We sell above-ground pools and accessories online, and many of our customers still vacuum the floor by hand.
We want a suction-side automatic pool cleaner that an owner can unpack, connect and leave to run.

1. Volume is 20,000 a year. Aim for a factory cost of 25 US dollars packed, tooling included, hose excluded.
2. It runs on the pool's own pump alone: 75 to 115 L/min at 15 to 30 kPa of suction. No electricity in the water.
3. It takes our standard 1.5 in floating hose, ten sections and 9.1 m in all. The hose's socket cuff is 38.1 mm at the middle of its depth, 35 mm deep, and tapers 0.55° a side. The hose must not wind up.
4. It works in 0.9 to 2.7 m of chlorinated water, on vinyl liners with rounded coves, and lives in the sun. It must not mark or grip the liner.
5. It wanders over the floor at 1 m/min or more and picks up sand, grit and leaves. Anything up to 8 mm across that reaches its mouth must go on to the hose without jamming.
6. It frees itself from walls and ladders. What touches them must bear a 15 N push.
7. Tipped by up to 90°, it settles back on its sole. The floating hose must not lift it off the floor at any depth in item 4.
8. Owners haul it out by the hose: allow 100 N along the hose.
9. It weighs no more than 2 kg with one hose section.
10. Without hose it fits a carton of 850 × 450 × 300 mm and survives parcel handling. The owner finishes assembly without tools.
11. "It stopped moving" is the usual reason for returns, so the owner must be able to clear a blockage by hand.

## Design

**What the water can do**

1. **Drive: stop water, don't turn gears.** Even at the low limit the pump offers 15 kPa × 1.25 L/s = 19 W, enough for a turbine. But a turbine needs reduction gears and driven wheels running in sand, which works against both the cost aim and the returns. I use the jolt of a stopped water column instead.

2. **Two tubes, not one.** A valve in a single tube would stop the whole hose: 1000 kg/m³ × 9.1 m × 0.00158 m³/s = 14 N·s a beat at 95 L/min. With two tubes shut in turn, the hose keeps flowing and only one 334 mm column stops, for 0.53 N·s. The tubes lean 45°, so about 0.37 N·s of that acts along the floor. Upright tubes would only hop.

3. **One loose moving piece.** The hammer is a 25° TPU wedge, 78 mm long, whose round nose rocks in a notch. The chamber's 45° V gives it 20° of swing, and each side is both stop and seat. It has no pin to wear or fit. Suction holds it on a shut seat with an estimated 0.6 N·m, and the flow throws it across. The inlet lies off centre so that it starts unaided.

4. **Surge.** At 115 L/min a column carries 0.64 N·s. Stopped in an assumed 10 ms over the 28 mm bore, that is 64 N / 616 mm², or 1 bar. The valve body's flat sides are therefore ribbed, and fences on the foot hold its flange.

**Clinging without sticking**

5. **A soft disc on skids.** A 342 mm circle sealed to the liner at 15 kPa would hold with about 1,400 N. Thirty skids keep the disc's rim 1.5 mm off the floor, and a side port of about 390 mm² in the foot gives water a second way in. Estimated hold-down is 30 N. A stiff plate would bridge a cove, so the disc is TPU of 85 Shore A, with thirty pleats that let it bend and thirty fins that lift it over obstacles. It spans 382 mm.

6. **A separate sole.** An eight-sided TPU pad, 120 mm across, slides on the liner. Its eight tunnels total about 1,800 mm². At 75 L/min, with an estimated seven tenths of the water passing here, that gives 0.5 m/s. The throat narrows to 35.4 × 26.4 mm, for 0.9 m/s, to carry grit upward.

**Weight that rights itself**

7. **Foam high, zinc low, the shells flooded.** A sealed air chamber would be cheaper than foam, but one leaking joint would spoil the trim. A 92 cm³ closed-cell float lifts about 0.85 N under the head. A 205 g zinc block low on the belly weighs 1.7 N in water. The cleaner keeps an estimated 1.9 N.

8. **ASA tubes.** PVC pipe is the cheap stock choice. The two tubes hold 126 cm³ of plastic, and in PVC they would weigh about 0.5 N in water, over half of the float's lift. In ASA they weigh 0.1 N, and one solvent cement fuses them to the mouldings.

**Walls, ladders and a twisting hose**

9. **Wheel and strap.** A free 285 mm HDPE wheel round the hose end meets walls first and rolls along them. An 18 × 4 mm HDPE strap bows out between head and housing to fend off ladders. At 45°, a 15 N push puts 10.6 N across the wheel's plane. One spoke taking it all sees 10.6 N × 113 mm / 73 mm³ = 16 MPa at its root, against about 25 MPa yield.

10. **Swivel.** A ball bearing would corrode and cost more than plain plastic. The ASA spigot has a pilot in a 17 mm bush and a journal in the acetal nut, with 0.15 mm of play a side. An acetal washer takes the thrust and seals. At 30 kPa over the 45.6 mm shoulder the thrust is at most 49 N. With friction of 0.1 at 21 mm radius, the hose must supply 0.1 N·m. The wheel runs on the nut, so a wall doesn't load the swivel.

**Making 20,000 a year**

- Injection moulded in ASA: foot, neck, throat, valve body, housing, ballast cover, collars, socket plate, head, spigot, wear button. Walls are mostly near 2.3 mm, with draft.
- Injection moulded in TPU: disc, pad, hammer. In HDPE: wheel, strap. In acetal: nut, washer.
- Extruded ASA, sawn square: two 32 × 2 mm tubes and the web between them. A pipe die replaces a mould with a 334 mm core.
- Die cast zinc, powder coated: ballast, ribbed to keep its walls thin.
- Moulded closed-cell foam: float.
- Bought: EVA hose sections, and an acetal ratchet clamp for the first cuff.
- There are no screws, cables or motors.

**Putting it together**

1. Cement neck and valve body to the foot, then the housing over the valve body.
2. Bed the ballast in sealant and cement its cover.
3. Cement on the lower collar, tubes, web and wear button.
4. Slide on the upper collar and float. Cement the socket plate, then the head with its strap loop in line.
5. Lay in washer and spigot, and screw down the nut until it clicks.
6. From below, insert hammer and throat, stretch on the disc, and snap on the pad.
7. The owner clips in the strap, snaps on the wheel either way up and slips the open clamp over the hose's cuff. The owner then twists on the hose, holding the spigot by its flutes, and squeezes the clamp shut.

To clear a jam, the owner pulls off the pad. Throat and hammer then come out through the foot.

**Check against the brief**

1. Cost: not costed. The pinless hammer, plain bearings, extruded tubes and cemented joints serve it. It must be priced against the 25 dollars before release.
2. Pump only: not met above about 108 L/min. Cleaner and hose take an estimated 23 kPa at 95 L/min, which scales to 14 kPa at 75 but 34 kPa at 115, so the strongest pumps settle at a lower flow. This stays open: the passages must widen, or the buyer agree to less flow. The 14 kPa is too near the 15 allowed to count as met unmeasured. That the hammer starts at 75 L/min is to be tested.
3. Hose: the spigot is 38.4 mm at mid-taper, a 0.3 mm press. It needs an estimated 60 to 100 N pushed straight, and less if twisted. That the swivel keeps the hose from winding up is to be tested.
4. Liner, chlorine and sun: soft TPU touches the floor, and the exposed rigid plastics are sunlight grades. Marking, ageing and coves are to be tested. A leaf over the port raises hold-down to an estimated 90 N. That may grip the liner: the foot needs a second port.
5. Speed: 12 beats a second at an estimated 3 mm each would give 2.2 m/min; to be tested. Debris: an 8 mm ball has a clear way from mouth to hose, since the tunnels clear 11 mm and the port 10 mm. Whether it can jam under the beating hammer is to be tested. The pleats narrow upward and let in lumps of only about 5 mm at the rim, so larger ones get under the disc only where it lifts. Leaves may need wider pleats; to be tested.
6. Walls: 16 MPa in the spoke, with an estimated 23 MPa in its root corner, close to yield: the root must be thickened, and the strap's stress worked out. To be tested, with the strap and with getting free of walls and ladders. A hand's full force will bend both.
7. Righting: estimated from 107° of tilt; to be tested in a tank. From flat on its back it needs about 1 m of hose pulling up. At 2.7 m the hose moves the weight an estimated 115 to 140 mm back, past the pad but inside the skids at 171 mm. Whether its lift stays under the 1.9 N must be worked out at each depth, and ballast added if not.
8. Hauling out: the spigot sees 100 N / 344 mm² = 0.3 MPa. Without a clamp the cuff may slip first: a taper lets go at no more than the 60 to 100 N that pushes it on, and the cleaner would drop. A plastic ratchet clamp round the cuff, closed by hand, therefore backs up the press, and adds to the cost. If the press holds only 50 N, the clamp must hold the other 50 N. At an assumed wet friction of 0.2, less 0.01 for the taper, that takes 50 N / (2π × 0.19) = 42 N of pull in its band. The whole path, with the joints between hose sections, the clamp's grip, the nut's thread and the cemented joints, is to be tested at 100 N. The joints between hose sections have the same taper but no clamp, so they need one too.
9. Mass: met, at an estimated 1.7 kg of the 2 kg allowed, with one hose section.
10. Carton: met, at 731 × 382 × 272 mm of 850 × 450 × 300, with wheel, strap and clamp packed loose. Wheel and strap lie flat over the tubes, within that depth. With wheel and strap fitted it would be 310 mm deep. Parcel drops are to be tested. No tools: none is called for, but the hand forces for strap, wheel (an estimated 70 N), hose and clamp are to be tested.
11. Clearing by hand: the way in needs no tools; the pull that frees the pad is to be tested.

On dry land the soft disc sags under the cleaner. It must bend up a cove in the water, so whether the sag lasts is to be tested, and a storage stand added if so.

design.py (build123d, millimetres) builds the pieces and their assembly, and ends with product, the parts list, where each made piece names the folder of its shop programs. Its other words: bodies: what moves as one, the first standing still; joins: how the copies of a body hold; joints: a tree, each at 0 in the pose drawn; holds_by: the pair that keeps a setting, or hand, or load; flexible: thin and springy; stops: copies that meet at the end of a range; rolls: how it runs on the floor; order: each copy with the way it comes from, and how far; show: about six seconds of the product at work; along: threaded on before the wire is fixed; yearly: how many are made in a year; spec: the ratings, loads, sizes and flows of such a product; turn: leaves its place by turning; lead: screwed in along its way; tolerances: datums, sizes and fits that matter, by piece. Part 1 of 2:

FILE: design.py
"""Patriot Vac: a twin-tube suction cleaner for above-ground pools.

The pool's pump draws water through the foot. A loose hammer shuts the two drive tubes in turn, and each
stopped column of water jolts the cleaner along. Pieces on the leaning body are drawn with z along the
tubes (a "station"), +x toward the belly, where the strap is, and -x toward the back.
"""
import math

from build123d import *


WALL = 2.3  # of the rigid mouldings
DRAFT = 0.7
GLUE = 0.1  # bond line of a solvent-cemented joint
PLAY = 0.2  # running clearance a side
SLACK = 0.6  # lengthwise room where several tolerances add up
LEAD_IN = 0.5
CORNER = 0.6  # inside radius of the mouldings
THROUGH = 200  # reach of a cut that passes right through
LEAN, AXIS_Z = 45, 37  # the tubes' centre line, and the height at which it crosses the disc's axis

# Disc
DISC_BEAD_R, DISC_SMOOTH_R, DISC_SMOOTH_Z, DISC_RIM_R, DISC_TIP_R = 73, 114, 15, 173, 191
DISC_HOLE_R, DISC_HUB_Z, DISC_HUB_T, DISC_T, DISC_RIM_T = 47.3, 14.8, 3.7, 2.4, 2
DISC_BEAD_W, DISC_BEAD_H = 5, 1.2
FINS = 30
DISC_RIM_Z = 1.5  # the skids hold the rim so far off the floor
# Radius, root, top, half width at the root, radius of the crest
FIN = [(DISC_SMOOTH_R - 2, 14, 16, 1.4, 0.9), (DISC_RIM_R, 2.5, 12, 2, 0.9), (DISC_TIP_R, 7, 9.5, 1.2, 0.9)]
PLEAT = [(DISC_SMOOTH_R - 2, 14, 16, 1.6, 0.9), (DISC_RIM_R, 2.5, 11.5, 4.8, 1.5)]
PLEAT_HOLLOW = [(DISC_SMOOTH_R + 8, 9.5, 11.2, 1, 0.4), (DISC_RIM_R + 1, 0.5, 9, 3.2, 0.5)]
SKID = [(85, 15.6, 14.5, 0.8, 0.6), (DISC_SMOOTH_R, 13.6, 2, 0.9, 0.6), (DISC_RIM_R - 2, 3.2, 0, 1, 0.6), (DISC_RIM_R + 5, 5.4, 4.2, 0.9, 0.6)]  # under each fin

# Foot pad, foot neck and inlet throat
PAD_SIDES, PAD_ACROSS, PAD_SOLE, PAD_WALL, PAD_MOUTH_R = 8, 120, 4, 2.4, 42
PAD_TOP = DISC_HUB_Z - PLAY
PAD_SLOT_W, PAD_SLOT_H, PAD_SLOT_LEAN, PAD_HOOK_ANGLE, PAD_CORNER, PAD_BEVEL, PAD_DRAIN_R = 18, 12, 4, 12, 8, 2, 56
NECK_R, NECK_BARB_R, NECK_BARB_T, NECK_FLANGE_R, NECK_FLAT_X, NECK_FLANGE_T, NECK_LIP_R = 47, 48.2, 2.5, 56, -54.8, 2, 42.5
PAD_GROOVE_R, PAD_CATCH_Z = NECK_BARB_R + GLUE, PAD_SOLE + NECK_BARB_T + PLAY
THROAT_R, THROAT_X, THROAT_HALF, THROAT_TOP, RAIL_T, RAIL_TOP = NECK_R - WALL - PLAY, (-2, 38), 17, 30, 3.8, 78
THROAT_BELL, THROAT_KEY_W = 1.5, 8

# Foot
FLANGE_R, FLANGE_Z, FLANGE_T, FLANGE_EDGE = 63, 19, 4, 2
FLANGE_TOP = FLANGE_Z + FLANGE_T
TOE_X, TOE_R, HEEL_R, HEEL_W, LUG_BLEND = -69, 20, 68, 56, 4
SKIRT_R, SKIRT_BLEND, KEEL_STEP = 55.5, 4, 10
PORT, PORT_R, PORT_FROM = [(-0.5, 52), (-11, 24.5), (20.5, 28)], 4, 35
HOOD_X, HOOD_STEP, HOOD_END_Z, HOOD_END_R = -28, 1, 36, 25
SEAM_AT, SEAM_TILT = 24, 5  # foot and housing are two mouldings cemented at this seam
DECK_H, DECK_RAMP = 3, 3.5  # the deck stands in the housing as its spigot
FENCE_X, FENCE_T, FENCE_H = (-27, 15), 2, 3  # on the deck, beside the valve body's flange
INLET_X, INLET_HALF = (-3, 40), 17.3  # wide enough to pass the hammer, and off its centre line so that it starts unaided

# Housing. Rows are station, back, belly, half width
HOUSING_TOP = 136
HOUSING = [(SEAM_AT, 53, 45.3, 41), (50, 50.5, 45, 37.5), (73, 47.5, 44.7, 34), (100, 46, 44.4, 31.5), (HOUSING_TOP, 45, 44, 30)]
KEEL_X, BOX_LOW, BOX_TOP, BOX_X, BOX_CHEEK_X, BOX_BLEND = 46, 63, 141, 81, 38.6, 5
BOX_HALF, BOX_ROOT_X, BOX_WALL, COVER_T, COVER_LIP, COVER_RIB = 17, 30, 2, 2, 3, 1.5
TAB_L, TAB_H, TAB_T = 36, 3, 1.8  # locate the lower collar
FLOOD_W, FLOOD_H, VENT_D, VENT_Y = 8, 5, 3, 16  # the housing fills with water
BALLAST_X, BALLAST_HALF, BALLAST_L, BALLAST_RIBS, BALLAST_RIB, BALLAST_WEB = (45.5, 76.5), 13.6, 58, 6, 5.8, 4.5
DRAIN_W, DRAIN_L, COVER_LEG_W = 4, 10, 18  # the box drains at its lowest corner, and the cover's leg holds the ballast down

# Hammer and valve body
PIVOT_AT, HAMMER_L, HAMMER_HALF, NOSE_R, WEDGE, SWING = 105, 74, 16.5, 4, 25, 20
CHEEK_T, HAMMER_WEB, HAMMER_END, WAVES, WAVE_H = 4.5, 4.5, 6, 4, 1.5
DIMPLE_D, DIMPLE_DEPTH, DIMPLE_PITCH, DIMPLE_Y = 9.5, 1.2, 9.5, 6
SIDE_PLAY, CHAMBER_X = 0.5, 32.9
RAIL_PLAY, LIP_PLAY = 2.5, 3.5  # under the hammer's end: coarse sand passes, whatever the mouldings' tolerances
SEAT_END, SEAT_TOP, SEAT_X, SEAT_HALF = 40, 97, (9.8, 30.5), 11.5
VALVE_HALF, VALVE_FLANGE_HALF, VALVE_FLANGE_T, VALVE_RIB_T = 20.2, 28, 3, 2
VALVE_FLANGE_X = ((-34, 31), (-28, 17))  # at the wall and at the edge
VALVE_RIBS, VALVE_RIB_TOP, VALVE_HOOPS = (-16, -5.5, 5.5, 16), 78, ((45, 27), (62, 21))  # the hoops as station and half length

# Drive tubes: 32 x 2 pipe in cemented sockets
TUBE_D, TUBE_X = 32, 23
TUBE_WALL, TUBE_AT, TUBE_L = 2, 114, 334
SOCKET_D, SOCKET_L, SOCKET_TAPER = 32.2, 22, 0.32  # ISO 727 cement socket for 32 mm pipe: mean bore, depth and degrees a side
TUBE_R, TUBE_END = TUBE_D / 2, TUBE_AT + TUBE_L
WEB_T = 4
BUTTON_AT, BUTTON_L, BUTTON_R, BUTTON_H = 181, 32, 9, 6.5

# Collars and head
LOWER_TOP, UPPER_AT, HEAD_AT, COLLAR_EDGE = 158, 373, 431, 1.5
LOWER_COLLAR = [(0, *HOUSING[-1][1:]), (LOWER_TOP - HOUSING_TOP, 43, 42, 28)]
UPPER_COLLAR = [(0, 42.3, 42.3, 28), (HEAD_AT - UPPER_AT, 44, 44, 29.5)]
PLATE_SKIRT, PLATE_TAB_W, PLATE_WALL, PLATE_STOP = 7, 32, 1.8, 1.5
FLOAT_X, FLOAT_TOP_X, FLOAT_EDGE, FLOAT_PLAY = 22, 16, 1.7, 0.3
HEAD_NECK_D, HEAD_SHOULDER_R, HEAD_BAND_H, HEAD_BAND = 50, 20, 3.5, 0.6
HEAD_VENT, HEAD_VENT_TURN, HEAD_VENT_H = (-35, 16.5), -45, 2  # a notch in the rim, high on the far side
HEAD = [(0, 45, 44, 30), (27, 44.2, 43.2, 29.3), (66, *[HEAD_NECK_D / 2] * 3)]

# Swivel, nut and wheel
NUT_AT, NUT_H, NUT_D, NUT_LIP, NUT_RIBS, NUT_RIB_W, NUT_RIB_H, NUT_EDGE, NUT_TURN = 503, 15, 57, 2.5, 12, 4, 1.5, 1.2, 10
NECK_END = NUT_AT + NUT_H - NUT_LIP
THREAD_PITCH, THREAD_H, THREAD_ROOT_W, THREAD_FLANK, THREAD_CREST_R, THREAD_FROM = 3, 1, 1.9, 30, 0.35, 2.3  # a moulded round thread, 52 x 3
PIP_R, PIP_L, PIP_H = 2.5, 1.8, 0.7  # two pips on the neck stand so far above the thread, and click into the nut's mouth
SHOULDER_D, SHOULDER_T, WASHER_T, END_PLAY, SWIVEL_PLAY = 45.6, 2.5, 1.5, 0.6, 0.15
PILOT_D, PILOT_L, BUSH_T, JOURNAL_D, SPIGOT_BORE, SPIGOT_DRAFT = 37.6, 17, 1.8, 41, 32.6, 0.55
SPIGOT_AT = NECK_END - END_PLAY - SHOULDER_T
GATE_FLAT = 0.6  # on the rims of shoulder and washer, so that the gate's stub clears the head
GRIP_AT, GRIP_FLUTES, GRIP_FLUTE_R = 521, 16, 2.6  # the fingers hold the spigot here while the hose is twisted
HOSE_AT, CUFF_D, CUFF_GRIP, CUFF_PRESS = 540, 38.1, 35, 0.2  # standard 1.5 in pool hose cuff, a taper push fit; the size is that at its middle
SPIGOT_PRESS, SPIGOT_BAND = 0.3, 0.1  # the spigot over the cuff, and its tolerance each way: the smallest still grips at the stop
WHEEL_D, RIM_W, RIM_H, RING_R, SPOKE_W, SPOKE_H, SPOKES, WHEEL_TURN = 285, 5, 7, 76, 4.8, 6, 4, 50
SPOKE_MID_H, SPOKE_EDGE = 8, 1  # of a full spoke: its depth at the middle ring, and the radius of its edges
HUB_H, HUB_WALL, HUB_PLAY, SPOKE_ROOT_W, SPOKE_ROOT_H = 10, 4, 0.25, 5.5, 9.6
WHEEL_AT = NUT_AT + NUT_H + PLAY / 2 + HUB_H / 2
SLEEVE_D, SLEEVE_T, SLEEVE_FOOT = 46.4, 1.6, 1  # on the nut, for the wheel
FINGERS, FINGER_W, FINGER_SLIT, FINGER_CATCH, FINGER_TIP = 6, 7, 2, 0.8, 2.6

# Bumper strap
STRAP_W, STRAP_T, STRAP_EDGE, LOW_LOOP_L, TOP_LOOP_L = 18, 4, 1, 22, 19
TANG_W, BARB, BARB_L, FORK_W, FORK_ROOT, FORK_L = 16, 1.2, 7, 10, 4, 24
STRAP_LOW_X, STRAP_TOP_X = 83.3, 46.8
STRAP_BENDS = [((STRAP_LOW_X, 146), 14), ((103, 181), 120), ((204, 301.5), 86), ((STRAP_TOP_X, 420), 18)]

# Hose section. The arcs, as radius and angle, are the curve in which it hangs
HOSE_D, HOSE_ROOT_D, HOSE_PITCH, CUFF_OUT_D, CUFF_L = 44, 41.5, 5.5, 46, CUFF_GRIP + 1
HOSE_BORE = 39.5
HOSE_ARCS, HOSE_TURN = [(81, 20), (193, 44), (320, 25), (800, 13), (2150, -7)], -12
HOSE_COLLAR_D, HOSE_COLLAR_L, HOSE_PLUG_L, PLUG_GROOVES, PLUG_GROOVE = 48, 15, 24, 6, 0.4
CLAMP_FROM, CLAMP_W, CLAMP_T, CLAMP_PRESS, CLAMP_EAR_W, CLAMP_EAR_H = 12, 10, 2.2, 0.2, 8, 7  # round the first cuff, so far from its mouth

# What follows from these
BALLAST_AT = BOX_LOW + WALL + GLUE
TUBES = [(TUBE_X, 0), (-TUBE_X, 0)]
WEB_L = UPPER_AT - LOWER_TOP - 2 * SLACK
WEB_EDGE = [(TUBE_X - math.sqrt((TUBE_R + GLUE / 2) ** 2 - y ** 2), y) for y in (-WEB_T / 2, -WEB_T / 6, WEB_T / 6, WEB_T / 2)]
WEB_SECTION = [*WEB_EDGE, *((-x, -y) for x, y in WEB_EDGE)]
PLATE_FLOOR = TUBE_END - HEAD_AT
FLOAT_AT = UPPER_AT + WALL + FLOAT_PLAY
FLOAT_STEP, FLOAT_L = TUBE_END - SOCKET_L - FLOAT_PLAY - FLOAT_AT, TUBE_END - FLOAT_AT
FINGER_Z = NUT_H + HUB_H + 2 * PLAY
LOW_CATCH, TOP_CATCH = BOX_TOP - LOW_LOOP_L - PLAY, HEAD_AT + TOP_LOOP_L + PLAY
HOSE_L = CUFF_L + sum(radius * math.radians(abs(angle)) for radius, angle in HOSE_ARCS)

BODY = Location((0, 0, AXIS_Z), (0, LEAN, 0))
SEAM = Plane(Location((0, 0, SEAM_AT), (0, -SEAM_TILT, 0)))
FOOT_SEAM = Plane(BODY * SEAM.location)
HOOD = Plane(Location((HOOD_X, 0, HOUSING_TOP), (0, 90 + DRAFT, 0)))
UP = (Align.CENTER, Align.CENTER, Align.MIN)


def rise(run, angle=DRAFT):
    return run * math.tan(math.radians(angle))


def level(z):
    return Plane.XY.offset(z)


def oval(plane, back, belly, half):
    """The body's section."""
    with BuildSketch(plane) as section:
        with Locations(((belly - back) / 2, 0)):
            Ellipse((back + belly) / 2, half)
    return section.sketch


def ovals(rows, back=0.0, belly=0.0, half=0.0, first=None):
    """The sections of those rows, set in by so much at the back, the belly and the sides."""
    planes = [first or level(rows[0][0]), *(level(row[0]) for row in rows[1:])]
    return [oval(plane, row[1] - back, row[2] - belly, row[3] - half) for plane, row in zip(planes, rows)]


def inset(by):
    return by, by, by


def under_hood(by):
    """The inset of a face that lies so far under the skin, where the back is the narrower hood."""
    return by + HOOD_STEP, by, by + HOOD_STEP / 2


def circle(plane, radius, x=0.0):
    with BuildSketch(plane) as section:
        with Locations((x, 0)):
            Circle(radius)
    return section.sketch


def oblong(z, x0, x1, half):
    with BuildSketch(level(z)) as section:
        with Locations(((x0 + x1) / 2, 0)):
            Rectangle(x1 - x0, 2 * half)
    return section.sketch


def outline(points, plane=Plane.XZ, rounded=()):
    """A closed profile; rounded pairs a corner's place in the list with its radius."""
    with BuildSketch(plane) as profile:
        with BuildLine():
            Polyline(*points, close=True)
        make_face()
        for k, radius in rounded:
            fillet(profile.vertices().sort_by_distance((*points[k], 0))[0], radius)
    return profile.sketch


def rib(rows):
    """A radial rib of the disc, with leaning sides and a round crest."""
    with BuildPart() as part:
        for r, root, top, half, crest in rows:
            neck = top - math.copysign(0.8 * crest, top - root)
            with BuildSketch(Plane.YZ.offset(r)):
                with BuildLine():
                    Polyline((-crest, neck), (-half, root), (half, root), (crest, neck))
                    ThreePointArc((crest, neck), (0, top), (-crest, neck))
                make_face()
        loft(ruled=True)
    return part.part


def make_disc():
    """A soft cone that clings to the floor; the pleats let it bend up a cove, and the fins lift it over what stands proud.

    The skids keep the water's way open, so that it can't be sucked flat."""
    hub_top, bead_in, bead_out = DISC_HUB_Z + DISC_HUB_T, DISC_BEAD_R - DISC_BEAD_W / 2, DISC_BEAD_R + DISC_BEAD_W / 2
    bead_z, rim_r = hub_top - DISC_BEAD_H - 0.1, DISC_RIM_R - 0.5
    fin, skid, pleat, hollow = rib(FIN), rib(SKID), rib(PLEAT), rib(PLEAT_HOLLOW)
    with BuildPart() as part:
        with BuildSketch(Plane.XZ):
            with BuildLine():
                Polyline((bead_in, bead_z), (FLANGE_R - 2, hub_top), (DISC_HOLE_R + LEAD_IN, hub_top), (DISC_HOLE_R, hub_top - LEAD_IN),
                         (DISC_HOLE_R, DISC_HUB_Z), (bead_out, DISC_HUB_Z), (DISC_SMOOTH_R, DISC_SMOOTH_Z - DISC_T), (rim_r, DISC_RIM_Z),
                         (rim_r, DISC_RIM_Z + DISC_RIM_T), (DISC_SMOOTH_R, DISC_SMOOTH_Z), (bead_out, bead_z))
                ThreePointArc((bead_out, bead_z), (DISC_BEAD_R, bead_z + DISC_BEAD_H), (bead_in, bead_z))
            make_face()
        revolve(axis=Axis.Z)
        with PolarLocations(0, FINS, start_angle=180 / FINS):
            add(fin)
            add(skid)
        with PolarLocations(0, FINS):
            add(pleat)
            add(hollow, mode=Mode.SUBTRACT)
    return part.part


def pad_window():
    """Under each hook the sole is open, for the steel that forms its catch."""
    with BuildPart() as part:
        revolve(outline([(NECK_R - 1, 0), (PAD_GROOVE_R + 0.2, 0), (PAD_GROOVE_R, PAD_CATCH_Z), (NECK_R - 0.7, PAD_CATCH_Z)]), Axis.Z, PAD_HOOK_ANGLE + 1)
    return part.part.rotate(Axis.Z, 180 / PAD_SIDES - PAD_HOOK_ANGLE / 2 - 0.5)


def pad_slots(more=0.0, top=PAD_SLOT_H):
    """The eight tunnels through which water and dirt reach the mouth, or what lies so much wider round them."""
    low, high = (PAD_SLOT_W / 2 + more + rise(PAD_SLOT_H - z, PAD_SLOT_LEAN) for z in (-1, top))
    corners = [(2, PAD_BEVEL), (3, PAD_BEVEL)] if top < PAD_TOP else []
    with BuildPart() as slot:
        extrude(outline([(-low, -1), (low, -1), (high, top), (-high, top)], Plane.YZ.offset(PAD_MOUTH_R - 5), corners), PAD_ACROSS / 2, dir=(1, 0, 0))
    return [slot.part.rotate(Axis.Z, k * 360 / PAD_SIDES) for k in range(PAD_SIDES)]


def octagon(rows):
    """The pad's body; rows are height and inset."""
    with BuildPart() as part:
        for z, less in rows:
            with BuildSketch(level(z)) as section:
                RegularPolygon(PAD_ACROSS / 2 - less, PAD_SIDES, major_radius=False, rotation=180 / PAD_SIDES)
                fillet(section.vertices(), PAD_CORNER)
        loft(ruled=True)
    return part.part


def make_foot_pad():
    """The eight-sided sole that slides on the liner: eight hollow feet with a tunnel between each two. Its top carries the disc."""
    lip_r, ring_r, lean = NECK_R + GLUE, PAD_GROOVE_R + PAD_WALL, rise(PAD_TOP - PAD_SOLE, 1)
    with BuildPart() as hook:
        start = Plane.XZ.rotated((0, 0, 180 / PAD_SIDES - PAD_HOOK_ANGLE / 2))
        revolve(outline([(lip_r, PAD_CATCH_Z), (ring_r - 1, PAD_CATCH_Z), (ring_r - 1, PAD_TOP), (PAD_GROOVE_R + 2 * lean, PAD_TOP), (lip_r + 0.05, PAD_CATCH_Z + 1.5)], start),
                Axis.Z, PAD_HOOK_ANGLE)
    # Each foot has a pocket for a leg of the neck, and one behind the wall that carries its hook
    with BuildPart() as pockets:
        add(octagon([(PAD_SOLE, PAD_WALL + lean), (PAD_TOP, PAD_WALL)]))
        revolve(outline([(0, PAD_SOLE), (THROAT_R, PAD_SOLE), (THROAT_R - lean, PAD_TOP), (0, PAD_TOP)]), Axis.Z, mode=Mode.SUBTRACT)
        revolve(outline([(PAD_GROOVE_R, PAD_SOLE), (ring_r + lean, PAD_SOLE), (ring_r, PAD_TOP), (PAD_GROOVE_R + lean, PAD_TOP)]), Axis.Z, mode=Mode.SUBTRACT)
        add(pad_slots(PAD_WALL, PAD_TOP), mode=Mode.SUBTRACT)
    with BuildPart() as part:
        add(octagon([(0, PAD_BEVEL), (PAD_BEVEL, 0.25), (PAD_TOP, 0)]))
        Cone(PAD_MOUTH_R + 0.3, PAD_MOUTH_R, PAD_TOP, align=UP, mode=Mode.SUBTRACT)
        add(pad_slots(), mode=Mode.SUBTRACT)
        add(pockets.part, mode=Mode.SUBTRACT)
        with PolarLocations(0, PAD_SIDES):
            add(hook.part)
            add(pad_window(), mode=Mode.SUBTRACT)
        with PolarLocations(PAD_DRAIN_R, PAD_SIDES, start_angle=180 / PAD_SIDES):
            Cone(VENT_D / 2 + 0.1, VENT_D / 2, PAD_SOLE, align=UP, mode=Mode.SUBTRACT)
    return part.part


def throat_key(more=0.0):
    """Clocks the throat in the neck's lip, at the toe."""
    with BuildPart() as part:
        extrude(oblong(FLANGE_Z, LEAD_IN - THROAT_R - more, WALL - THROAT_R + 5 * more, THROAT_KEY_W / 2 + more), NECK_FLANGE_T, dir=(0, 0, 1), taper=0 if more else 3)
    return part.part


def make_foot_neck():
    """The disc's bearing, cemented under the foot, with a barbed leg in each foot of the pad. Hammer and throat go in and out through its bore."""
    top, barb_top, bore = FLANGE_Z + NECK_FLANGE_T, PAD_SOLE + NECK_BARB_T, NECK_R - WALL
    with BuildPart() as part:
        revolve(outline([(NECK_LIP_R, top), (NECK_FLANGE_R - LEAD_IN, top), (NECK_FLANGE_R, top - LEAD_IN), (NECK_FLANGE_R, FLANGE_Z + 0.2),
                         (NECK_R, FLANGE_Z - 0.1), (NECK_R, barb_top + 0.1), (NECK_BARB_R, barb_top), (NECK_BARB_R, PAD_SOLE + 1.2),
                         (NECK_BARB_R - 1.2, PAD_SOLE), (bore + 0.2 + LEAD_IN, PAD_SOLE), (bore + 0.2, PAD_SOLE + LEAD_IN), (bore, FLANGE_Z),
                         (NECK_LIP_R + 0.1, FLANGE_Z)], rounded=[(4, CORNER)]), Axis.Z)
        add(pad_slots(PAD_WALL + PLAY, PAD_TOP), mode=Mode.SUBTRACT)
        add(throat_key(PLAY), mode=Mode.SUBTRACT)
        # A flat clocks it in the foot
        split(bisect_by=Plane.YZ.offset(NECK_FLAT_X), keep=Keep.TOP)
    return part.part


def make_inlet_throat():
    """The offset inlet. It roofs the pad's mouth, and its two rails catch the hammer when the pump stops. The pad keeps it under the neck's lip."""
    (x0, x1), under, inner = THROAT_X, PAD_SLOT_H + THROAT_BELL, THROAT_HALF - RAIL_T
    floor, plug = PAD_SLOT_H + WALL, PAD_MOUTH_R - PLAY
    lean, wide, flare = rise(RAIL_TOP - floor), inner + rise(RAIL_TOP - under, 0.55), rise(THROAT_TOP - under)
    with BuildPart() as way:
        extrude(outline([(x0 + WALL, under), (x1 - WALL, under), (x1 - WALL + flare, THROAT_TOP), (x1, THROAT_TOP), (x1, RAIL_TOP), (x0, RAIL_TOP),
                         (x0, THROAT_TOP), (x0 + WALL - flare, THROAT_TOP)]), THROAT_HALF, both=True)
        extrude(outline([(-inner, under), (inner, under), (wide, RAIL_TOP), (-wide, RAIL_TOP)], Plane.YZ), THROUGH, both=True, mode=Mode.INTERSECT)
        loft([oblong(under - more, x0 + WALL - more, x1 - WALL + more, inner + more) for more in (THROAT_BELL, 0)], ruled=True)
    with BuildPart() as part:
        loft([oblong(floor, x0, x1, THROAT_HALF), oblong(RAIL_TOP, x0 + lean, x1 - lean, THROAT_HALF - lean)], ruled=True)
        with Locations(BODY * Pos(0, 0, PIVOT_AT)):
            Cylinder(HAMMER_L + RAIL_PLAY, THROUGH, rotation=(90, 0, 0), mode=Mode.SUBTRACT)
        revolve(outline([(0, PAD_SLOT_H), (plug - LEAD_IN, PAD_SLOT_H), (plug, PAD_TOP), (THROAT_R + 0.1, PAD_TOP), (THROAT_R, FLANGE_Z - LEAD_IN),
                         (THROAT_R - LEAD_IN, FLANGE_Z), (THROAT_R - WALL, FLANGE_Z), (THROAT_R - WALL - 0.2, floor + 3), (plug - 3, floor), (0, floor)]), Axis.Z)
        add(throat_key())
        add(way.part, mode=Mode.SUBTRACT)
    return part.part


def skirt(by=(0, 0, 0), down=0.0):
    """The foot's body between the flange and the seam."""
    with BuildPart() as part:
        loft([circle(level(FLANGE_TOP - 1 - down), SKIRT_R - by[2] + 0.2 * down), ovals(HOUSING, *by, first=FOOT_SEAM)[0]], ruled=True)
    return part.part


def deck(by, low, high):
    """A step on the seam, ramped on the belly side so that it leaves the mould upward."""
    back, belly, half = (size - d for size, d in zip(HOUSING[0][1:], under_hood(by)))
    with BuildPart() as part:
        loft([oval(FOOT_SEAM.offset(low), back, belly, half), oval(FOOT_SEAM.offset(high), back - 0.3, belly - DECK_RAMP, half - 0.5)], ruled=True)
    return part.part


def port(more=0.0):
    """The side port, a second way in for water: it keeps the disc from sticking fast."""
    with BuildPart() as part:
        for y in (PORT_FROM, 2 * FLANGE_R):
            with BuildSketch(Plane.XZ.offset(y)):
                add(outline(PORT, Plane.XY, rounded=[(k, PORT_R) for k in range(len(PORT))]))
                offset(amount=more + rise(y - PORT_FROM + 5))
        loft(ruled=True)
    return part.part


def inlet():
    with BuildPart() as part:
        loft([oblong(z, INLET_X[0] - more, INLET_X[1] + more, INLET_HALF + more) for z, more in ((FLANGE_TOP + 2, 0), (100, 0.8))], ruled=True)
    return part.part


def on_body(x, station):
    """x and z above the floor of a point on the leaning body."""
    point = (BODY * Pos(x, 0, station)).position
    return point.X, point.Z


def deck_at(x):
    return SEAM_AT + DECK_H + rise(x, SEAM_TILT)


def foot_room(wall=WALL):
    with BuildPart() as part:
        add(skirt(under_hood(wall), down=FLANGE_T))
        split(bisect_by=FOOT_SEAM.offset(-wall), keep=Keep.BOTTOM)
        add(deck(WALL + wall + 1, -WALL - 0.3, DECK_H - wall))
    return part.part


def make_foot():
    """The elbow from the floor to the leaning body; its deck carries the valve body."""
    end = CHAMBER_X - PLAY
    # The skirt stands proud of the hood below a line that sweeps round the toe
    with BuildPart() as proud:
        add(skirt())
        top, knee = on_body(HOOD_X - 1, 60), on_body(HOOD_X - 1, HOOD_X - 1 + (HOOD_END_Z - AXIS_Z) / math.sin(math.radians(LEAN)))
        extrude(outline([top, (-THROUGH, top[1]), (-THROUGH, HOOD_END_Z), knee], rounded=[(3, HOOD_END_R)]), FLANGE_R, both=True, mode=Mode.SUBTRACT)
    # A lip at each end of the inlet locates the valve body
    with BuildPart() as lips:
        low = on_body(end, deck_at(end))
        extrude(outline([on_body(-end, deck_at(-end) - 1), on_body(end - 1, deck_at(end) - 1), low, (low[0] - 0.4, low[1] + 20), on_body(2.5 - end, 50)]), THROUGH, both=True)
        half = HAMMER_HALF + SIDE_PLAY + 0.4
        extrude(outline([(-half, 30), (half, 30), (half - rise(70), 100), (rise(70) - half, 100)], Plane.YZ), THROUGH, both=True, mode=Mode.INTERSECT)
        with Locations(BODY * Pos(0, 0, PIVOT_AT)):
            Cylinder(HAMMER_L + LIP_PLAY, THROUGH, rotation=(90, 0, 0), mode=Mode.SUBTRACT)
    # A fence on each side takes the outward push of the valve body's flange
    with BuildPart() as fence:
        (x0, x1), near, ramp = FENCE_X, VALVE_FLANGE_HALF + GLUE, 1.5 * FENCE_H
        extrude(outline([on_body(x0, deck_at(x0) - 0.5), on_body(x1, deck_at(x1) - 0.5), on_body(x1 - ramp, deck_at(x1 - ramp) + FENCE_H),
                         on_body(x0 + ramp, deck_at(x0 + ramp) + FENCE_H)]), THROUGH, both=True)
        low, high = on_body(x1, deck_at(x1) - 1)[1], on_body(x0, deck_at(x0) + FENCE_H)[1]
        extrude(outline([(near, low), (near + FENCE_T + rise(high - low), low), (near + FENCE_T, high), (near, high)], Plane.YZ), THROUGH, both=True, mode=Mode.INTERSECT)
        mirror(about=Plane.XZ)
    with BuildPart() as part:
        add(skirt(inset(HOOD_STEP)))
        add(proud.part)
        # The skirt blends into the flange
        with BuildSketch(Plane.XZ):
            with BuildLine():
                blend = RadiusArc((SKIRT_R + SKIRT_BLEND + 1, FLANGE_TOP - 0.2), (SKIRT_R - SKIRT_BLEND, FLANGE_TOP + SKIRT_BLEND + 1), 3 * SKIRT_BLEND)
                Polyline(blend @ 1, (0, (blend @ 1).Y), (0, FLANGE_TOP - 1), ((blend @ 0).X, FLANGE_TOP - 1), blend @ 0)
            make_face()
        revolve(axis=Axis.Z)
        # A step on the heel carries the housing's keel
        step_x = on_body(KEEL_X, deck_at(KEEL_X) - DECK_H)[0]
        extrude(oblong(FLANGE_TOP - 1, step_x - KEEL_STEP, step_x + 0.3, box_half(SEAM_AT) + 0.2), KEEL_STEP + 2, taper=2)
        split(bisect_by=FOOT_SEAM, keep=Keep.BOTTOM)
        with BuildSketch(level(FLANGE_Z)) as flange:
            Circle(HEEL_R)
            Rectangle(HEEL_R + 1, HEEL_W, align=(Align.MIN, Align.CENTER), mode=Mode.INTERSECT)
            Circle(FLANGE_R)
            with Locations((TOE_X + TOE_R, 0)):
                Circle(TOE_R)
            fillet(flange.vertices().filter_by(lambda v: abs(v.Y) > 1), LUG_BLEND)
        rim = extrude(amount=FLANGE_T, mode=Mode.PRIVATE)
        add(rim.solid().fillet(FLANGE_EDGE, rim.faces().sort_by(Axis.Z)[-1].edges()))
        add(deck(WALL + GLUE, 0, DECK_H))
        add([lips.part, fence.part])
        add(foot_room(), mode=Mode.SUBTRACT)
        # The neck's seat
        with BuildSketch(level(FLANGE_Z)):
            Circle(NECK_FLANGE_R + 2 * GLUE)
            split(bisect_by=Plane.YZ.offset(NECK_FLAT_X - 2 * GLUE), keep=Keep.TOP)
        extrude(amount=NECK_FLANGE_T, taper=3, mode=Mode.SUBTRACT)
        add([inlet(), port()], mode=Mode.SUBTRACT)
    return part.part


def box_half(station):
    return BOX_HALF + rise(BOX_TOP - station)


def box_x(station):
    return BOX_X - rise(BOX_TOP - station)


def keel_x(station):
    return KEEL_X + rise(station - SEAM_AT)


def pocket(station):
    """The ballast pocket's section."""
    return oblong(station, BOX_ROOT_X, box_x(station) - WALL, BOX_HALF - BOX_WALL - rise(BOX_TOP - station))


def strap_slot(mouth, far, x0, x1):
    """The way through a loop, from its mouth to its far end, where the barbs catch."""
    grow, half = rise(abs(far - mouth), 0.55), TANG_W / 2 + PLAY
    with BuildPart() as part:
        loft([oblong(mouth, x0[0], x1, half), oblong(far, x0[1], x1 + grow, half + grow)], ruled=True)
    return part.part


def low_slot():
    return strap_slot(BOX_TOP, BOX_TOP - LOW_LOOP_L, (box_x(BOX_TOP), box_x(BOX_TOP - LOW_LOOP_L)), STRAP_LOW_X + STRAP_T / 2 + PLAY)


def strap_loop(low, high, x0, strap_x):
    x1, half, grow = strap_x + STRAP_T / 2 + PLAY + WALL, TANG_W / 2 + PLAY + WALL, rise(high - low)
    with BuildPart() as part:
        loft([oblong(low, x0, x1 + grow, half + grow), oblong(high, x0, x1, half)], ruled=True)
    return part.part


def housing_room(by=WALL):
    with BuildPart() as part:
        loft(ovals(HOUSING, *under_hood(by), first=SEAM))
        loft([oblong(SEAM_AT - 5, 20, KEEL_X - by, box_half(SEAM_AT) - by), oblong(BOX_LOW - by + WALL, 20, KEEL_X - by - 0.5, box_half(BOX_LOW) - by)], ruled=True)
    return part.part


def make_housing():
    """The shell round the valve, with the ballast box and the strap's lower loop on its belly."""
    with BuildPart() as box:
        extrude(outline([(BOX_ROOT_X, SEAM_AT), (keel_x(SEAM_AT), SEAM_AT), (keel_x(BOX_LOW), BOX_LOW), (box_x(BOX_LOW), BOX_LOW), (BOX_X, BOX_TOP),
                         (BOX_CHEEK_X + 0.2, BOX_TOP), (BOX_CHEEK_X, HOUSING_TOP), (BOX_ROOT_X, HOUSING_TOP)]), 2 * BOX_HALF, both=True)
        loft([oblong(SEAM_AT, 0, THROUGH, box_half(SEAM_AT)), oblong(BOX_TOP, 0, THROUGH, BOX_HALF)], ruled=True, mode=Mode.INTERSECT)
        split(bisect_by=SEAM, keep=Keep.TOP)
        add(strap_loop(BOX_TOP - LOW_LOOP_L, BOX_TOP, BOX_X - 1, STRAP_LOW_X))
        add(low_slot(), mode=Mode.SUBTRACT)
        add(cup([pocket(BOX_LOW + WALL), pocket(BOX_TOP)], 0), mode=Mode.SUBTRACT)
        with BuildSketch(level(BOX_LOW + WALL)), Locations((box_x(BOX_LOW) - WALL - CORNER - 0.1 - DRAIN_W / 2, 0)):
            SlotOverall(DRAIN_L, DRAIN_W, rotation=90)
        extrude(amount=-WALL, taper=2, mode=Mode.SUBTRACT)
    with BuildPart() as tabs:
        back, belly, half = (size - d for size, d in zip(HOUSING[-1][1:], under_hood(WALL + 2 * GLUE)))
        extrude(oval(level(HOUSING_TOP - TAB_H), back + 1, belly + 1, half + 1), TAB_H)
        loft([oval(level(HOUSING_TOP), back, belly, half), oval(level(HOUSING_TOP + TAB_H), back - 0.4, belly - 0.4, half - 0.4)], ruled=True)
        loft([oval(level(z), back - t, belly - t, half - t) for z, t in ((HOUSING_TOP - TAB_H, TAB_T - 0.2), (HOUSING_TOP + TAB_H, TAB_T))], ruled=True, mode=Mode.SUBTRACT)
        with Locations((0, 0, HOUSING_TOP)):
            Box(TAB_L, THROUGH, THROUGH, mode=Mode.INTERSECT)
    with BuildPart() as part:
        loft(ovals(HOUSING, first=SEAM))
        split(bisect_by=HOOD, keep=Keep.TOP)
        loft(ovals(HOUSING, *inset(HOOD_STEP), first=SEAM))
        add(box.part)
        fillet([e for e in part.edges() if e.length > BOX_TOP - BOX_LOW and BOX_ROOT_X < e.center().X < KEEL_X - 2 and abs(e.center().Y) > BOX_HALF], BOX_BLEND)
        add(housing_room(), mode=Mode.SUBTRACT)
        add(tabs.part)
        notch = [(-FLOOD_W / 2 - 0.5, -1), (FLOOD_W / 2 + 0.5, -1), (FLOOD_W / 2, FLOOD_H), (-FLOOD_W / 2, FLOOD_H)]
        extrude(outline(notch, Plane.YZ.shift_origin((0, 0, deck_at(KEEL_X) - DECK_H)).offset(KEEL_X)), 2 * WALL, both=True, mode=Mode.SUBTRACT)
    return part.part


def make_ballast():
    """A ribbed block, so that no wall is too thick to cast sound."""
    pitch, depth = (BALLAST_L - BALLAST_RIB) / (BALLAST_RIBS - 1), BALLAST_HALF - BALLAST_WEB / 2
    gap, lean = (pitch - BALLAST_RIB) / 2, rise(depth, 2)
    with BuildPart() as part:
        with BuildSketch(Plane.XZ):
            RectangleRounded(BALLAST_X[1] - BALLAST_X[0], BALLAST_L, 2)
        extrude(amount=BALLAST_HALF, both=True, taper=1)
        for side in (1, -1):
            for k in range(BALLAST_RIBS - 1):
                z, root, mouth = (k + 1 - BALLAST_RIBS / 2) * pitch, side * BALLAST_WEB / 2, side * (BALLAST_HALF + 1)
                slot = [(root, z - gap), (root, z + gap), (mouth, z + gap + lean), (mouth, z - gap - lean)]
                extrude(outline(slot, Plane.YZ, rounded=[(0, 1), (1, 1)]), BOX_X, both=True, mode=Mode.SUBTRACT)
    return part.part


def make_ballast_cover():
    x0, x1, half = BALLAST_X[0] + 1, BOX_X - WALL - GLUE, BOX_HALF - BOX_WALL - GLUE
    with BuildPart() as recess:
        extrude(oblong(-COVER_LIP, x0 + COVER_RIB, x1 - COVER_RIB, half - COVER_RIB), COVER_LIP, dir=(0, 0, 1), taper=2)
        fillet(recess.edges().filter_by(lambda edge: edge.center().Z > 0.1 - COVER_LIP), CORNER)
    with BuildPart() as part:
        extrude(oblong(0, BOX_CHEEK_X + 0.2, BOX_X, BOX_HALF), COVER_T, dir=(0, 0, 1), taper=3)
        extrude(oval(level(0), *(size + PLAY for size in HOUSING[-1][1:])), COVER_T, mode=Mode.SUBTRACT)
        # The lip plugs the pocket
        extrude(oblong(0, x0, x1, half), COVER_LIP, dir=(0, 0, -1), taper=2)
        add(recess.part, mode=Mode.SUBTRACT)
        middle = sum(BALLAST_X) / 2
        extrude(oblong(0, middle - COVER_LEG_W / 2, middle + COVER_LEG_W / 2, COVER_T / 2), BOX_TOP - BALLAST_AT - BALLAST_L - PLAY, dir=(0, 0, -1), taper=DRAFT)
    return part.part


def wedge(offset, half_angle, end_x, bottom):
    """A V about the hammer's pivot, round at the top, whose sides drop straight from end_x."""
    a = math.radians(half_angle)
    x, z = offset * math.cos(a), PIVOT_AT + offset * math.sin(a)
    knee, foot = z - (end_x - x) / math.tan(a), end_x + rise(PIVOT_AT - HAMMER_L - bottom + 8)
    with BuildSketch(Plane.XZ) as profile:
        with BuildLine():
            Polyline((x, z), (end_x, knee), (foot, bottom), (-foot, bottom), (-end_x, knee), (-x, z))
            ThreePointArc((-x, z), (0, PIVOT_AT + offset), (x, z))
        make_face()
    return profile.sketch


def chamber():
    """The hammer's room: a notch for its nose, and a seat on each side."""
    half, bottom = HAMMER_HALF + SIDE_PLAY, SEAM_AT - 5
    with BuildPart() as part:
        extrude(wedge(NOSE_R + 0.03, (WEDGE + SWING) / 2, CHAMBER_X, bottom), 2 * half, both=True)
        with Locations((0, 0, PIVOT_AT)):
            Cylinder(NOSE_R + PLAY, 4 * half, rotation=(90, 0, 0))
        # Blunts the upper edge of each seat's window
        loft([oblong(z, -SEAT_X[0] - 2.5 - more, SEAT_X[0] + 2.5 + more, SEAT_HALF / 2 + more) for z, more in ((SEAT_TOP - 20, 1), (SEAT_TOP, 0))], ruled=True)
        loft([oblong(bottom, -THROUGH, THROUGH, half + rise(TUBE_AT - bottom, 0.52) - 0.1), oblong(TUBE_AT, -THROUGH, THROUGH, half - 0.1)], ruled=True, mode=Mode.INTERSECT)
    return part.part


def passage(side, wall=0.0):
    """The way from a seat up to its tube."""
    near, far = side * SEAT_X[0], side * SEAT_X[1]
    with BuildPart() as part:
        loft([oval(level(SEAT_END), wall - min(near, far), wall + max(near, far), SEAT_HALF + wall),
              circle(level(TUBE_AT), TUBE_R - TUBE_WALL + wall, side * TUBE_X)], ruled=True)
    return part.part


def socket_bore(floor, way):
    """A cement socket for 32 mm pipe, with its lead-in."""
    mouth, r, lean = floor + way * SOCKET_L, SOCKET_D / 2, rise(SOCKET_L / 2, SOCKET_TAPER)
    with BuildPart() as part:
        revolve(outline([(0, floor), (r - lean, floor), (r + lean, mouth - way * LEAD_IN), (r + LEAD_IN, mouth), (0, mouth)]), Axis.Z)
    return part.part


def valve_ribs():
    """The flange that is cemented on the foot's deck, and the ribs that keep the flat side wall from panting; one side."""
    wall, edge, mouth = VALVE_HALF - 1.5, VALVE_FLANGE_HALF, SEAM_AT - 5
    side = Plane.XZ.offset(wall)
    (x0, x1), (e0, e1) = VALVE_FLANGE_X
    with BuildPart() as part:
        extrude(outline([(x0, mouth), (x1, mouth), (x1, deck_at(x1) + VALVE_FLANGE_T), (x0, deck_at(x0) + VALVE_FLANGE_T)], side), edge - wall, dir=side.z_dir, taper=1)
        for x in VALVE_RIBS:
            with BuildSketch(side), Locations((x, mouth)):
                Rectangle(VALVE_RIB_T, VALVE_RIB_TOP - mouth, align=(Align.CENTER, Align.MIN))
            extrude(amount=edge - wall, taper=1)
        for at, half in VALVE_HOOPS:
            with BuildSketch(side), Locations((0, at)):
                Rectangle(2 * half, VALVE_RIB_T)
            extrude(amount=edge - wall, taper=1)
        extrude(outline([(x0, -wall), (x1, -wall), (e1, -edge), (e0, -edge)], Plane.XY), THROUGH, both=True, mode=Mode.INTERSECT)
        knee = VALVE_HOOPS[-1][0] + VALVE_RIB_T
        extrude(outline([(-wall, mouth), (-edge, mouth), (-edge, knee), (-wall, VALVE_RIB_TOP)], Plane.YZ), THROUGH, both=True, mode=Mode.INTERSECT)
    return part.part


def make_valve_body():
    """A V-shaped chamber with a seat on each side, each of which leads to one drive tube."""
    top, bore, ribs = TUBE_AT + SOCKET_L, socket_bore(TUBE_AT, 1), valve_ribs()
    with BuildPart() as socket:
        revolve(outline([(0, TUBE_AT - 4), (TUBE_R - 1, TUBE_AT - 4), (TUBE_R + WALL, TUBE_AT - 0.5), (TUBE_R + WALL, top), (0, top)]), Axis.Z)
    with BuildPart() as part:
        extrude(wedge(NOSE_R + WALL + 0.2, (WEDGE + SWING) / 2, CHAMBER_X + WALL, SEAM_AT - 5), VALVE_HALF, both=True, taper=DRAFT)
        fillet([e for face in part.faces().filter_by(Axis.Y) for e in face.edges() if e.center().Z > SEAM_AT], 2)
        add([ribs, ribs.mirror(Plane.XZ)])
        split(bisect_by=SEAM.offset(DECK_H), keep=Keep.TOP)
        add([passage(1, WALL), passage(-1, WALL)])
        with Locations(*TUBES):
            add(socket.part)
        with Locations((0, 0, PIVOT_AT)):
            Box(TUBE_X, WALL, top - PIVOT_AT, align=UP)
        add([chamber(), passage(1), passage(-1)], mode=Mode.SUBTRACT)
        with Locations(*TUBES):
            add(bore, mode=Mode.SUBTRACT)
    return part.part


def hammer_pocket(side):
    """One of the two hollows between the cheeks, down to the corrugated web."""
    top, bottom, reach = -NOSE_R, HAMMER_END - HAMMER_L, 30
    wave = [(side * HAMMER_WEB / 2 + WAVE_H * (-1) ** k * (0 < k < 2 * WAVES), top + (bottom - top) * k / (2 * WAVES)) for k in range(2 * WAVES + 1)]
    with BuildPart() as part:
        extrude(outline([*wave, (side * reach, bottom - 0.6), (side * reach, top + 1)]), HAMMER_HALF, both=True)
        inner = HAMMER_HALF - CHEEK_T
        extrude(outline([(0, -inner), (0, inner), (side * reach, inner + 0.6), (side * reach, -inner - 0.6)], Plane.XY), -HAMMER_L, dir=(0, 0, 1), mode=Mode.INTERSECT)
    return part.part


def make_hammer():
    """A loose wedge that rocks on its round nose, at the origin; its rim seals on either seat."""
    a = math.radians(WEDGE / 2)
    nose, flank = (NOSE_R * math.cos(a), NOSE_R * math.sin(a)), math.sqrt(HAMMER_L ** 2 - NOSE_R ** 2)
    corner = (nose[0] + flank * math.sin(a), nose[1] - flank * math.cos(a))
    ball_r = (DIMPLE_D ** 2 / 4 + DIMPLE_DEPTH ** 2) / (2 * DIMPLE_DEPTH)
    with BuildPart() as part:
        with BuildSketch(Plane.XZ):
            with BuildLine():
                ThreePointArc((-nose[0], nose[1]), (0, NOSE_R), nose)
                Line(nose, corner)
                ThreePointArc(corner, (0, -HAMMER_L), (-corner[0], corner[1]))
                Line((-corner[0], corner[1]), (-nose[0], nose[1]))
            make_face()
        extrude(amount=HAMMER_HALF + 1, both=True)
        edge = HAMMER_HALF - rise(25)
        extrude(outline([(0, HAMMER_HALF), (-25, edge), (-25, -edge), (0, -HAMMER_HALF), (25, -edge), (25, edge)], Plane.XY), HAMMER_L + 1, both=True, mode=Mode.INTERSECT)
        add([hammer_pocket(1), hammer_pocket(-1)], mode=Mode.SUBTRACT)
        # Dimples trip the flow and help it start
        with Locations([Rot(0, k * DIMPLE_PITCH, 0) * Pos(0, side * DIMPLE_Y, DIMPLE_DEPTH - HAMMER_L - ball_r) for k in (-1, 0, 1) for side in (1, -1)]):
            Sphere(ball_r, rotation=(90, 90, 0), mode=Mode.SUBTRACT)
    return part.part


def make_drive_tube():
    with BuildPart() as part:
        with BuildSketch():
            Circle(TUBE_R)
            Circle(TUBE_R - TUBE_WALL, mode=Mode.SUBTRACT)
        extrude(amount=TUBE_L)
    return part.part


def make_tube_web():
    with BuildPart() as part:
        extrude(outline(WEB_SECTION, Plane.XY), WEB_L, dir=(0, 0, 1))
    return part.part


def spindle(less):
    with BuildPart() as part:
        with BuildSketch(level(TUBE_R + BUTTON_H - BUTTON_R)):
            with BuildLine():
                arc = ThreePointArc((less * 1.5 - BUTTON_L / 2, 0), (0, BUTTON_R - less), (BUTTON_L / 2 - less * 1.5, 0))
                Line(arc @ 1, arc @ 0)
            make_face()
        revolve(axis=Axis((0, 0, TUBE_R + BUTTON_H - BUTTON_R), (1, 0, 0)))
    return part.part


def make_wear_button():
    """A hollow blister that saddles the upper tube, which lies along x."""
    with BuildPart() as part:
        add(spindle(0))
        add(spindle(WALL), mode=Mode.SUBTRACT)
        Cylinder(TUBE_R + GLUE, 2 * BUTTON_L, rotation=(0, 90, 0), mode=Mode.SUBTRACT)
    return part.part


def row_at(rows, z):
    """The row between the first two at that height."""
    t = (z - rows[0][0]) / (rows[1][0] - rows[0][0])
    return (z, *(a + t * (b - a) for a, b in zip(rows[0][1:], rows[1][1:])))


def cup(sections, floor):
    """A room that is rounded into its floor, which is the first or the last section."""
    with BuildPart() as part:
        loft(sections, ruled=True)
        fillet(part.edges().group_by(Axis.Z)[floor], CORNER)
    return part.part

def make_lower_collar():
    height = LOWER_COLLAR[1][0]
    with BuildPart() as hood:
        loft(ovals(LOWER_COLLAR, *inset(HOOD_STEP)), ruled=True)
        fillet(hood.edges().group_by(Axis.Z)[-1], COLLAR_EDGE)
    with BuildPart() as part:
        loft(ovals(LOWER_COLLAR), ruled=True)
        fillet(part.edges().group_by(Axis.Z)[-1], COLLAR_EDGE)
        split(bisect_by=Plane(Pos(0, 0, -HOUSING_TOP) * HOOD.location), keep=Keep.TOP)
        add(hood.part)
        add(cup(ovals([LOWER_COLLAR[0], row_at(LOWER_COLLAR, height - WALL)], *under_hood(WALL)), -1), mode=Mode.SUBTRACT)
        with Locations((0, 0, height - WALL)):
            with Locations(*TUBES):
                Cone(TUBE_R + PLAY, TUBE_R + PLAY + 0.05, WALL, align=UP, mode=Mode.SUBTRACT)
            with Locations((0, VENT_Y), (0, -VENT_Y)):
                Cylinder(VENT_D / 2, WALL, align=UP, mode=Mode.SUBTRACT)
    return part.part


def make_upper_collar():
    """The buoyancy ring: a cup that holds the float. It floods and drains through its floor, and its air leaves by the head's vent."""
    with BuildPart() as part:
        loft(ovals(UPPER_COLLAR), ruled=True)
        fillet(part.edges().group_by(Axis.Z)[0], COLLAR_EDGE + 0.5)
        add(cup(ovals([row_at(UPPER_COLLAR, WALL), UPPER_COLLAR[1]], *inset(WALL)), 0), mode=Mode.SUBTRACT)
        with Locations(*TUBES):
            Cone(TUBE_R + PLAY + 0.1, TUBE_R + PLAY, WALL, align=UP, mode=Mode.SUBTRACT)
        with Locations((0, VENT_Y), (0, -VENT_Y)):
            Cylinder(VENT_D / 2, WALL, align=UP, mode=Mode.SUBTRACT)
    return part.part


def plate_row(z, less=0.0):
    """The socket plate's outline at that height: the inside of the head less the bond line, and so much less again."""
    _, back, belly, half = row_at(HEAD, z)
    return back - HOOD_STEP - WALL - GLUE - less, belly - WALL - GLUE - less, half - HOOD_STEP / 2 - WALL - GLUE - less


def float_section(z, back, half, end, round_tube):
    with BuildSketch(level(z)) as section:
        Ellipse(back, half)
        Rectangle(2 * end, THROUGH, mode=Mode.INTERSECT)
        with Locations(*TUBES):
            Circle(round_tube, mode=Mode.SUBTRACT)
        fillet(section.vertices(), FLOAT_EDGE)
    return section.sketch


def make_float():
    """Fills the collar between the tubes, and the socket plate between the sockets."""
    low, high = (row_at(UPPER_COLLAR, FLOAT_AT - UPPER_AT + z) for z in (0, FLOAT_STEP))
    gap, lean, top_lean = WALL + FLOAT_PLAY, rise(FLOAT_STEP, 0.6), rise(FLOAT_L - FLOAT_STEP)
    back, _, half = plate_row(PLATE_FLOOR, PLATE_WALL + FLOAT_PLAY)
    socket = SOCKET_D / 2 + PLATE_WALL + FLOAT_PLAY
    with BuildPart() as part:
        loft([float_section(0, low[1] - gap, low[3] - gap, FLOAT_X - lean, TUBE_R + PLAY + lean),
              float_section(FLOAT_STEP, high[1] - gap, high[3] - gap, FLOAT_X, TUBE_R + PLAY)], ruled=True)
        loft([float_section(FLOAT_STEP, back + top_lean, half + top_lean, FLOAT_TOP_X, socket - top_lean),
              float_section(FLOAT_L, back, half, FLOAT_TOP_X - top_lean, socket)], ruled=True)
    return part.part


def plate_ends():
    """What is cut from the socket plate's skirt at both ends, and leaves a tab on each side."""
    mouth, skirt_end, tab = PLATE_FLOOR - SOCKET_L - 1, PLATE_FLOOR - PLATE_SKIRT, PLATE_TAB_W / 2
    with BuildPart() as part:
        extrude(outline([(tab - 1, mouth), (THROUGH, mouth), (THROUGH, skirt_end), (tab, skirt_end)]), THROUGH, both=True)
        mirror(about=Plane.YZ)
    return part.part


def make_socket_plate():
    """Takes the tubes' upper ends and shuts the float in. It is cemented in the head, and its two tabs in the collar."""
    floor, bore = PLATE_FLOOR, socket_bore(PLATE_FLOOR, -1)
    top, mouth, outer = floor + WALL, floor - SOCKET_L, SOCKET_D / 2 + PLATE_WALL
    with BuildPart() as hollow:
        loft([oval(level(mouth), *plate_row(0, PLATE_WALL + 0.1)), oval(level(floor), *plate_row(floor, PLATE_WALL))], ruled=True)
        loft([oblong(z, -TUBE_X - more, TUBE_X + more, THROUGH) for z, more in ((mouth, 3), (floor, 2))], ruled=True, mode=Mode.INTERSECT)
    with BuildPart() as part:
        loft([oval(level(mouth), *plate_row(0, 0.2)), *(oval(level(z), *plate_row(z)) for z in (0, top))], ruled=True)
        add([hollow.part, plate_ends()], mode=Mode.SUBTRACT)
        with Locations([(x, y, mouth) for x, y in TUBES]):
            Cone(outer - rise(SOCKET_L), outer, SOCKET_L, align=UP)
        with Locations(*TUBES):
            add(bore, mode=Mode.SUBTRACT)
        with Locations([(x, y, floor) for x, y in TUBES]):
            Cone(TUBE_R - TUBE_WALL, TUBE_R - TUBE_WALL + 1, WALL, align=UP, mode=Mode.SUBTRACT)
    return part.part


def top_slot():
    return strap_slot(0, TOP_LOOP_L, (0, 0), STRAP_TOP_X + STRAP_T / 2 + PLAY)


def funnel(wall=0.0):
    """The head's outside, or the room so far under it."""
    with BuildPart() as part:
        loft([*ovals(HEAD[:-1], *(under_hood(wall) if wall else inset(0))), *ovals(HEAD[-1:], *inset(wall))], ruled=True)
        fillet([e for e in part.edges() if abs(e.center().Z - HEAD[1][0]) < 0.01], HEAD_SHOULDER_R - wall)
    return part.part


def thread(root_r, way, start, low, high):
    """A right-handed thread that stands out (1) or in (-1) from root_r, begins over the x axis at the height start, and is bevelled off at low and high."""
    sunk, crest_r = root_r - way * 0.3, root_r + way * THREAD_H
    root, crest = THREAD_ROOT_W / 2 + rise(0.3, THREAD_FLANK), THREAD_ROOT_W / 2 - rise(THREAD_H, THREAD_FLANK)
    section = outline([(sunk, -root), (crest_r, -crest), (crest_r, crest), (sunk, root)], rounded=[(1, THREAD_CREST_R), (2, THREAD_CREST_R)])
    with BuildLine() as path:
        Helix(THREAD_PITCH, THREAD_PITCH, root_r)
    with BuildPart() as turn:
        sweep(section, path.wire(), is_frenet=True)
    with BuildPart() as part:
        with Locations([(0, 0, start + k * THREAD_PITCH) for k in range(math.ceil((high - start) / THREAD_PITCH + 0.5))]):
            add(turn.part, clean=False)
        back, front = root_r - way * 0.5, crest_r + way * 0.5
        revolve(outline([(back, low), (front, low + 1.5), (front, high - 1.5), (back, high)]), Axis.Z, mode=Mode.INTERSECT, clean=False)
    return part.part


def pip(more=0.0):
    """The nut's detent, from the height of its mouth."""
    with BuildPart() as part:
        with Locations((HEAD_NECK_D / 2 + THREAD_H + PIP_H - PIP_R, 0)):
            Cylinder(PIP_R + more, PIP_L + more, align=UP)
        chamfer(part.edges().group_by(Axis.Z)[-1], LEAD_IN)
    return part.part


def head_vent():
    """Lets the air out of the upper collar, below the socket plate's bond."""
    with BuildPart() as part:
        with BuildSketch(), Locations(HEAD_VENT):
            Rectangle(4 * WALL, FLOOD_W, rotation=HEAD_VENT_TURN)
        extrude(amount=HEAD_VENT_H, taper=5)
    return part.part


def make_head():
    """Merges both tubes into the swivel. The nut seats on the end of its neck, which leaves the spigot its end play."""
    neck, nut, end, seat = HEAD[-1][0], NUT_AT - HEAD_AT, NECK_END - HEAD_AT, SPIGOT_AT - WASHER_T - HEAD_AT
    r, bush, well, stop = HEAD_NECK_D / 2, PILOT_D / 2 + SWIVEL_PLAY, SHOULDER_D / 2 + PLAY, PLATE_FLOOR + WALL
    lean, ledge = rise(PILOT_L, SPIGOT_DRAFT), seat - WALL
    with BuildPart() as loop:
        add(strap_loop(0, TOP_LOOP_L, 35, STRAP_TOP_X))
        add(top_slot(), mode=Mode.SUBTRACT)
    with BuildPart() as hood:
        with Locations((HOOD_X - 1, 0, 0)):
            Box(-HOOD_X, THROUGH, 2 * neck, rotation=(0, DRAFT, 0), align=(Align.MAX, Align.CENTER, Align.CENTER))
        loft(ovals([row_at(HEAD, -neck - 1), row_at(HEAD, neck + 1)], *inset(HOOD_STEP)), ruled=True, mode=Mode.SUBTRACT)
    with BuildPart() as band:
        loft(ovals([HEAD[0], row_at(HEAD, HEAD_BAND_H)], -HEAD_BAND / 2, -HEAD_BAND / 2, -HEAD_BAND), ruled=True)
        fillet(band.edges().group_by(Axis.Z)[-1], HEAD_BAND / 3)
    # A rib on each side stops on the socket plate
    with BuildPart() as stops:
        near = plate_row(stop, PLATE_STOP)[2]
        extrude(outline([(near, stop), (near + PLATE_STOP + 1, stop), (near + 0.3, stop + 25), (near - rise(25), stop + 25)], Plane.YZ), PLATE_STOP / 2, both=True)
        extrude(outline([(-PLATE_STOP / 3, stop), (PLATE_STOP / 3, stop), (PLATE_STOP / 2, stop + 25), (-PLATE_STOP / 2, stop + 25)]), THROUGH, both=True, mode=Mode.INTERSECT)
        mirror(about=Plane.XZ)
    with BuildPart() as part:
        add(funnel())
        add(hood.part, mode=Mode.SUBTRACT)
        with Locations((0, 0, neck)):
            Cylinder(r, end - neck, align=UP)
        add([band.part, loop.part])
        with Locations((0, 0, nut)), PolarLocations(0, 2, start_angle=NUT_TURN + 90):
            add(pip())
        add([funnel(WALL), head_vent()], mode=Mode.SUBTRACT)
        add(stops.part)
        revolve(outline([(0, neck), (r - WALL, neck), (r - WALL - lean, ledge), (bush, ledge), (bush, seat), (well, seat), (well + 0.1, end), (0, end)]),
                Axis.Z, mode=Mode.SUBTRACT)
        # A long bush for the spigot's pilot hangs from the washer's seat
        revolve(outline([(bush + LEAD_IN, seat), (bush + BUSH_T, seat), (bush + BUSH_T, ledge), (bush + BUSH_T - lean, seat - PILOT_L),
                         (bush - lean, seat - PILOT_L), (bush, seat - LEAD_IN)]), Axis.Z)
        revolve(outline([(0, seat - LEAD_IN), (bush, seat - LEAD_IN), (bush + LEAD_IN, seat), (0, seat)]), Axis.Z, mode=Mode.SUBTRACT)
        add(thread(r, 1, nut + THREAD_PITCH, nut, end), clean=False)
    return part.part


def make_thrust_washer():
    with BuildPart() as part:
        with BuildSketch():
            Circle(SHOULDER_D / 2)
            Circle(PILOT_D / 2 + PLAY, mode=Mode.SUBTRACT)
        extrude(amount=WASHER_T)
        split(bisect_by=Plane.YZ.offset(SHOULDER_D / 2 - GATE_FLAT), keep=Keep.BOTTOM)
    return part.part


def cuff_r(along):
    """The cuff's bore, so far from its mouth."""
    return CUFF_D / 2 + rise(CUFF_GRIP / 2 - along, SPIGOT_DRAFT)


def make_swivel_spigot():
    """From below: pilot, thrust shoulder, the journal that runs in the nut, a fluted grip, and the taper for the hose cuff, which stops on the grip."""
    grip, cuff, pilot_l, bore = GRIP_AT - SPIGOT_AT, HOSE_AT - SPIGOT_AT, WASHER_T + PILOT_L, SPIGOT_BORE / 2
    top, root, tip = cuff + CUFF_GRIP, cuff_r(0) + SPIGOT_PRESS / 2, cuff_r(CUFF_GRIP) + SPIGOT_PRESS / 2
    pilot = PILOT_D / 2 - rise(pilot_l, SPIGOT_DRAFT)
    with BuildPart() as part:
        revolve(outline([(bore + rise(pilot_l + cuff, SPIGOT_DRAFT), -pilot_l), (pilot - LEAD_IN, -pilot_l), (pilot, LEAD_IN - pilot_l), (PILOT_D / 2, 0),
                         (SHOULDER_D / 2, 0), (SHOULDER_D / 2, SHOULDER_T), (JOURNAL_D / 2, SHOULDER_T), (JOURNAL_D / 2 - rise(cuff - SHOULDER_T, SPIGOT_DRAFT), cuff),
                         (root, cuff), (tip, top - 2 * LEAD_IN), (tip - LEAD_IN, top), (bore + rise(CUFF_GRIP, SPIGOT_DRAFT), top), (bore, cuff)]), Axis.Z)
        with Locations((0, 0, grip)), PolarLocations(root + 0.1 + GRIP_FLUTE_R, GRIP_FLUTES):
            Cone(GRIP_FLUTE_R - rise(cuff - grip), GRIP_FLUTE_R, cuff - grip, align=UP, mode=Mode.SUBTRACT)
        split(bisect_by=Plane.XZ.offset(GATE_FLAT - SHOULDER_D / 2), keep=Keep.TOP)
    return part.part
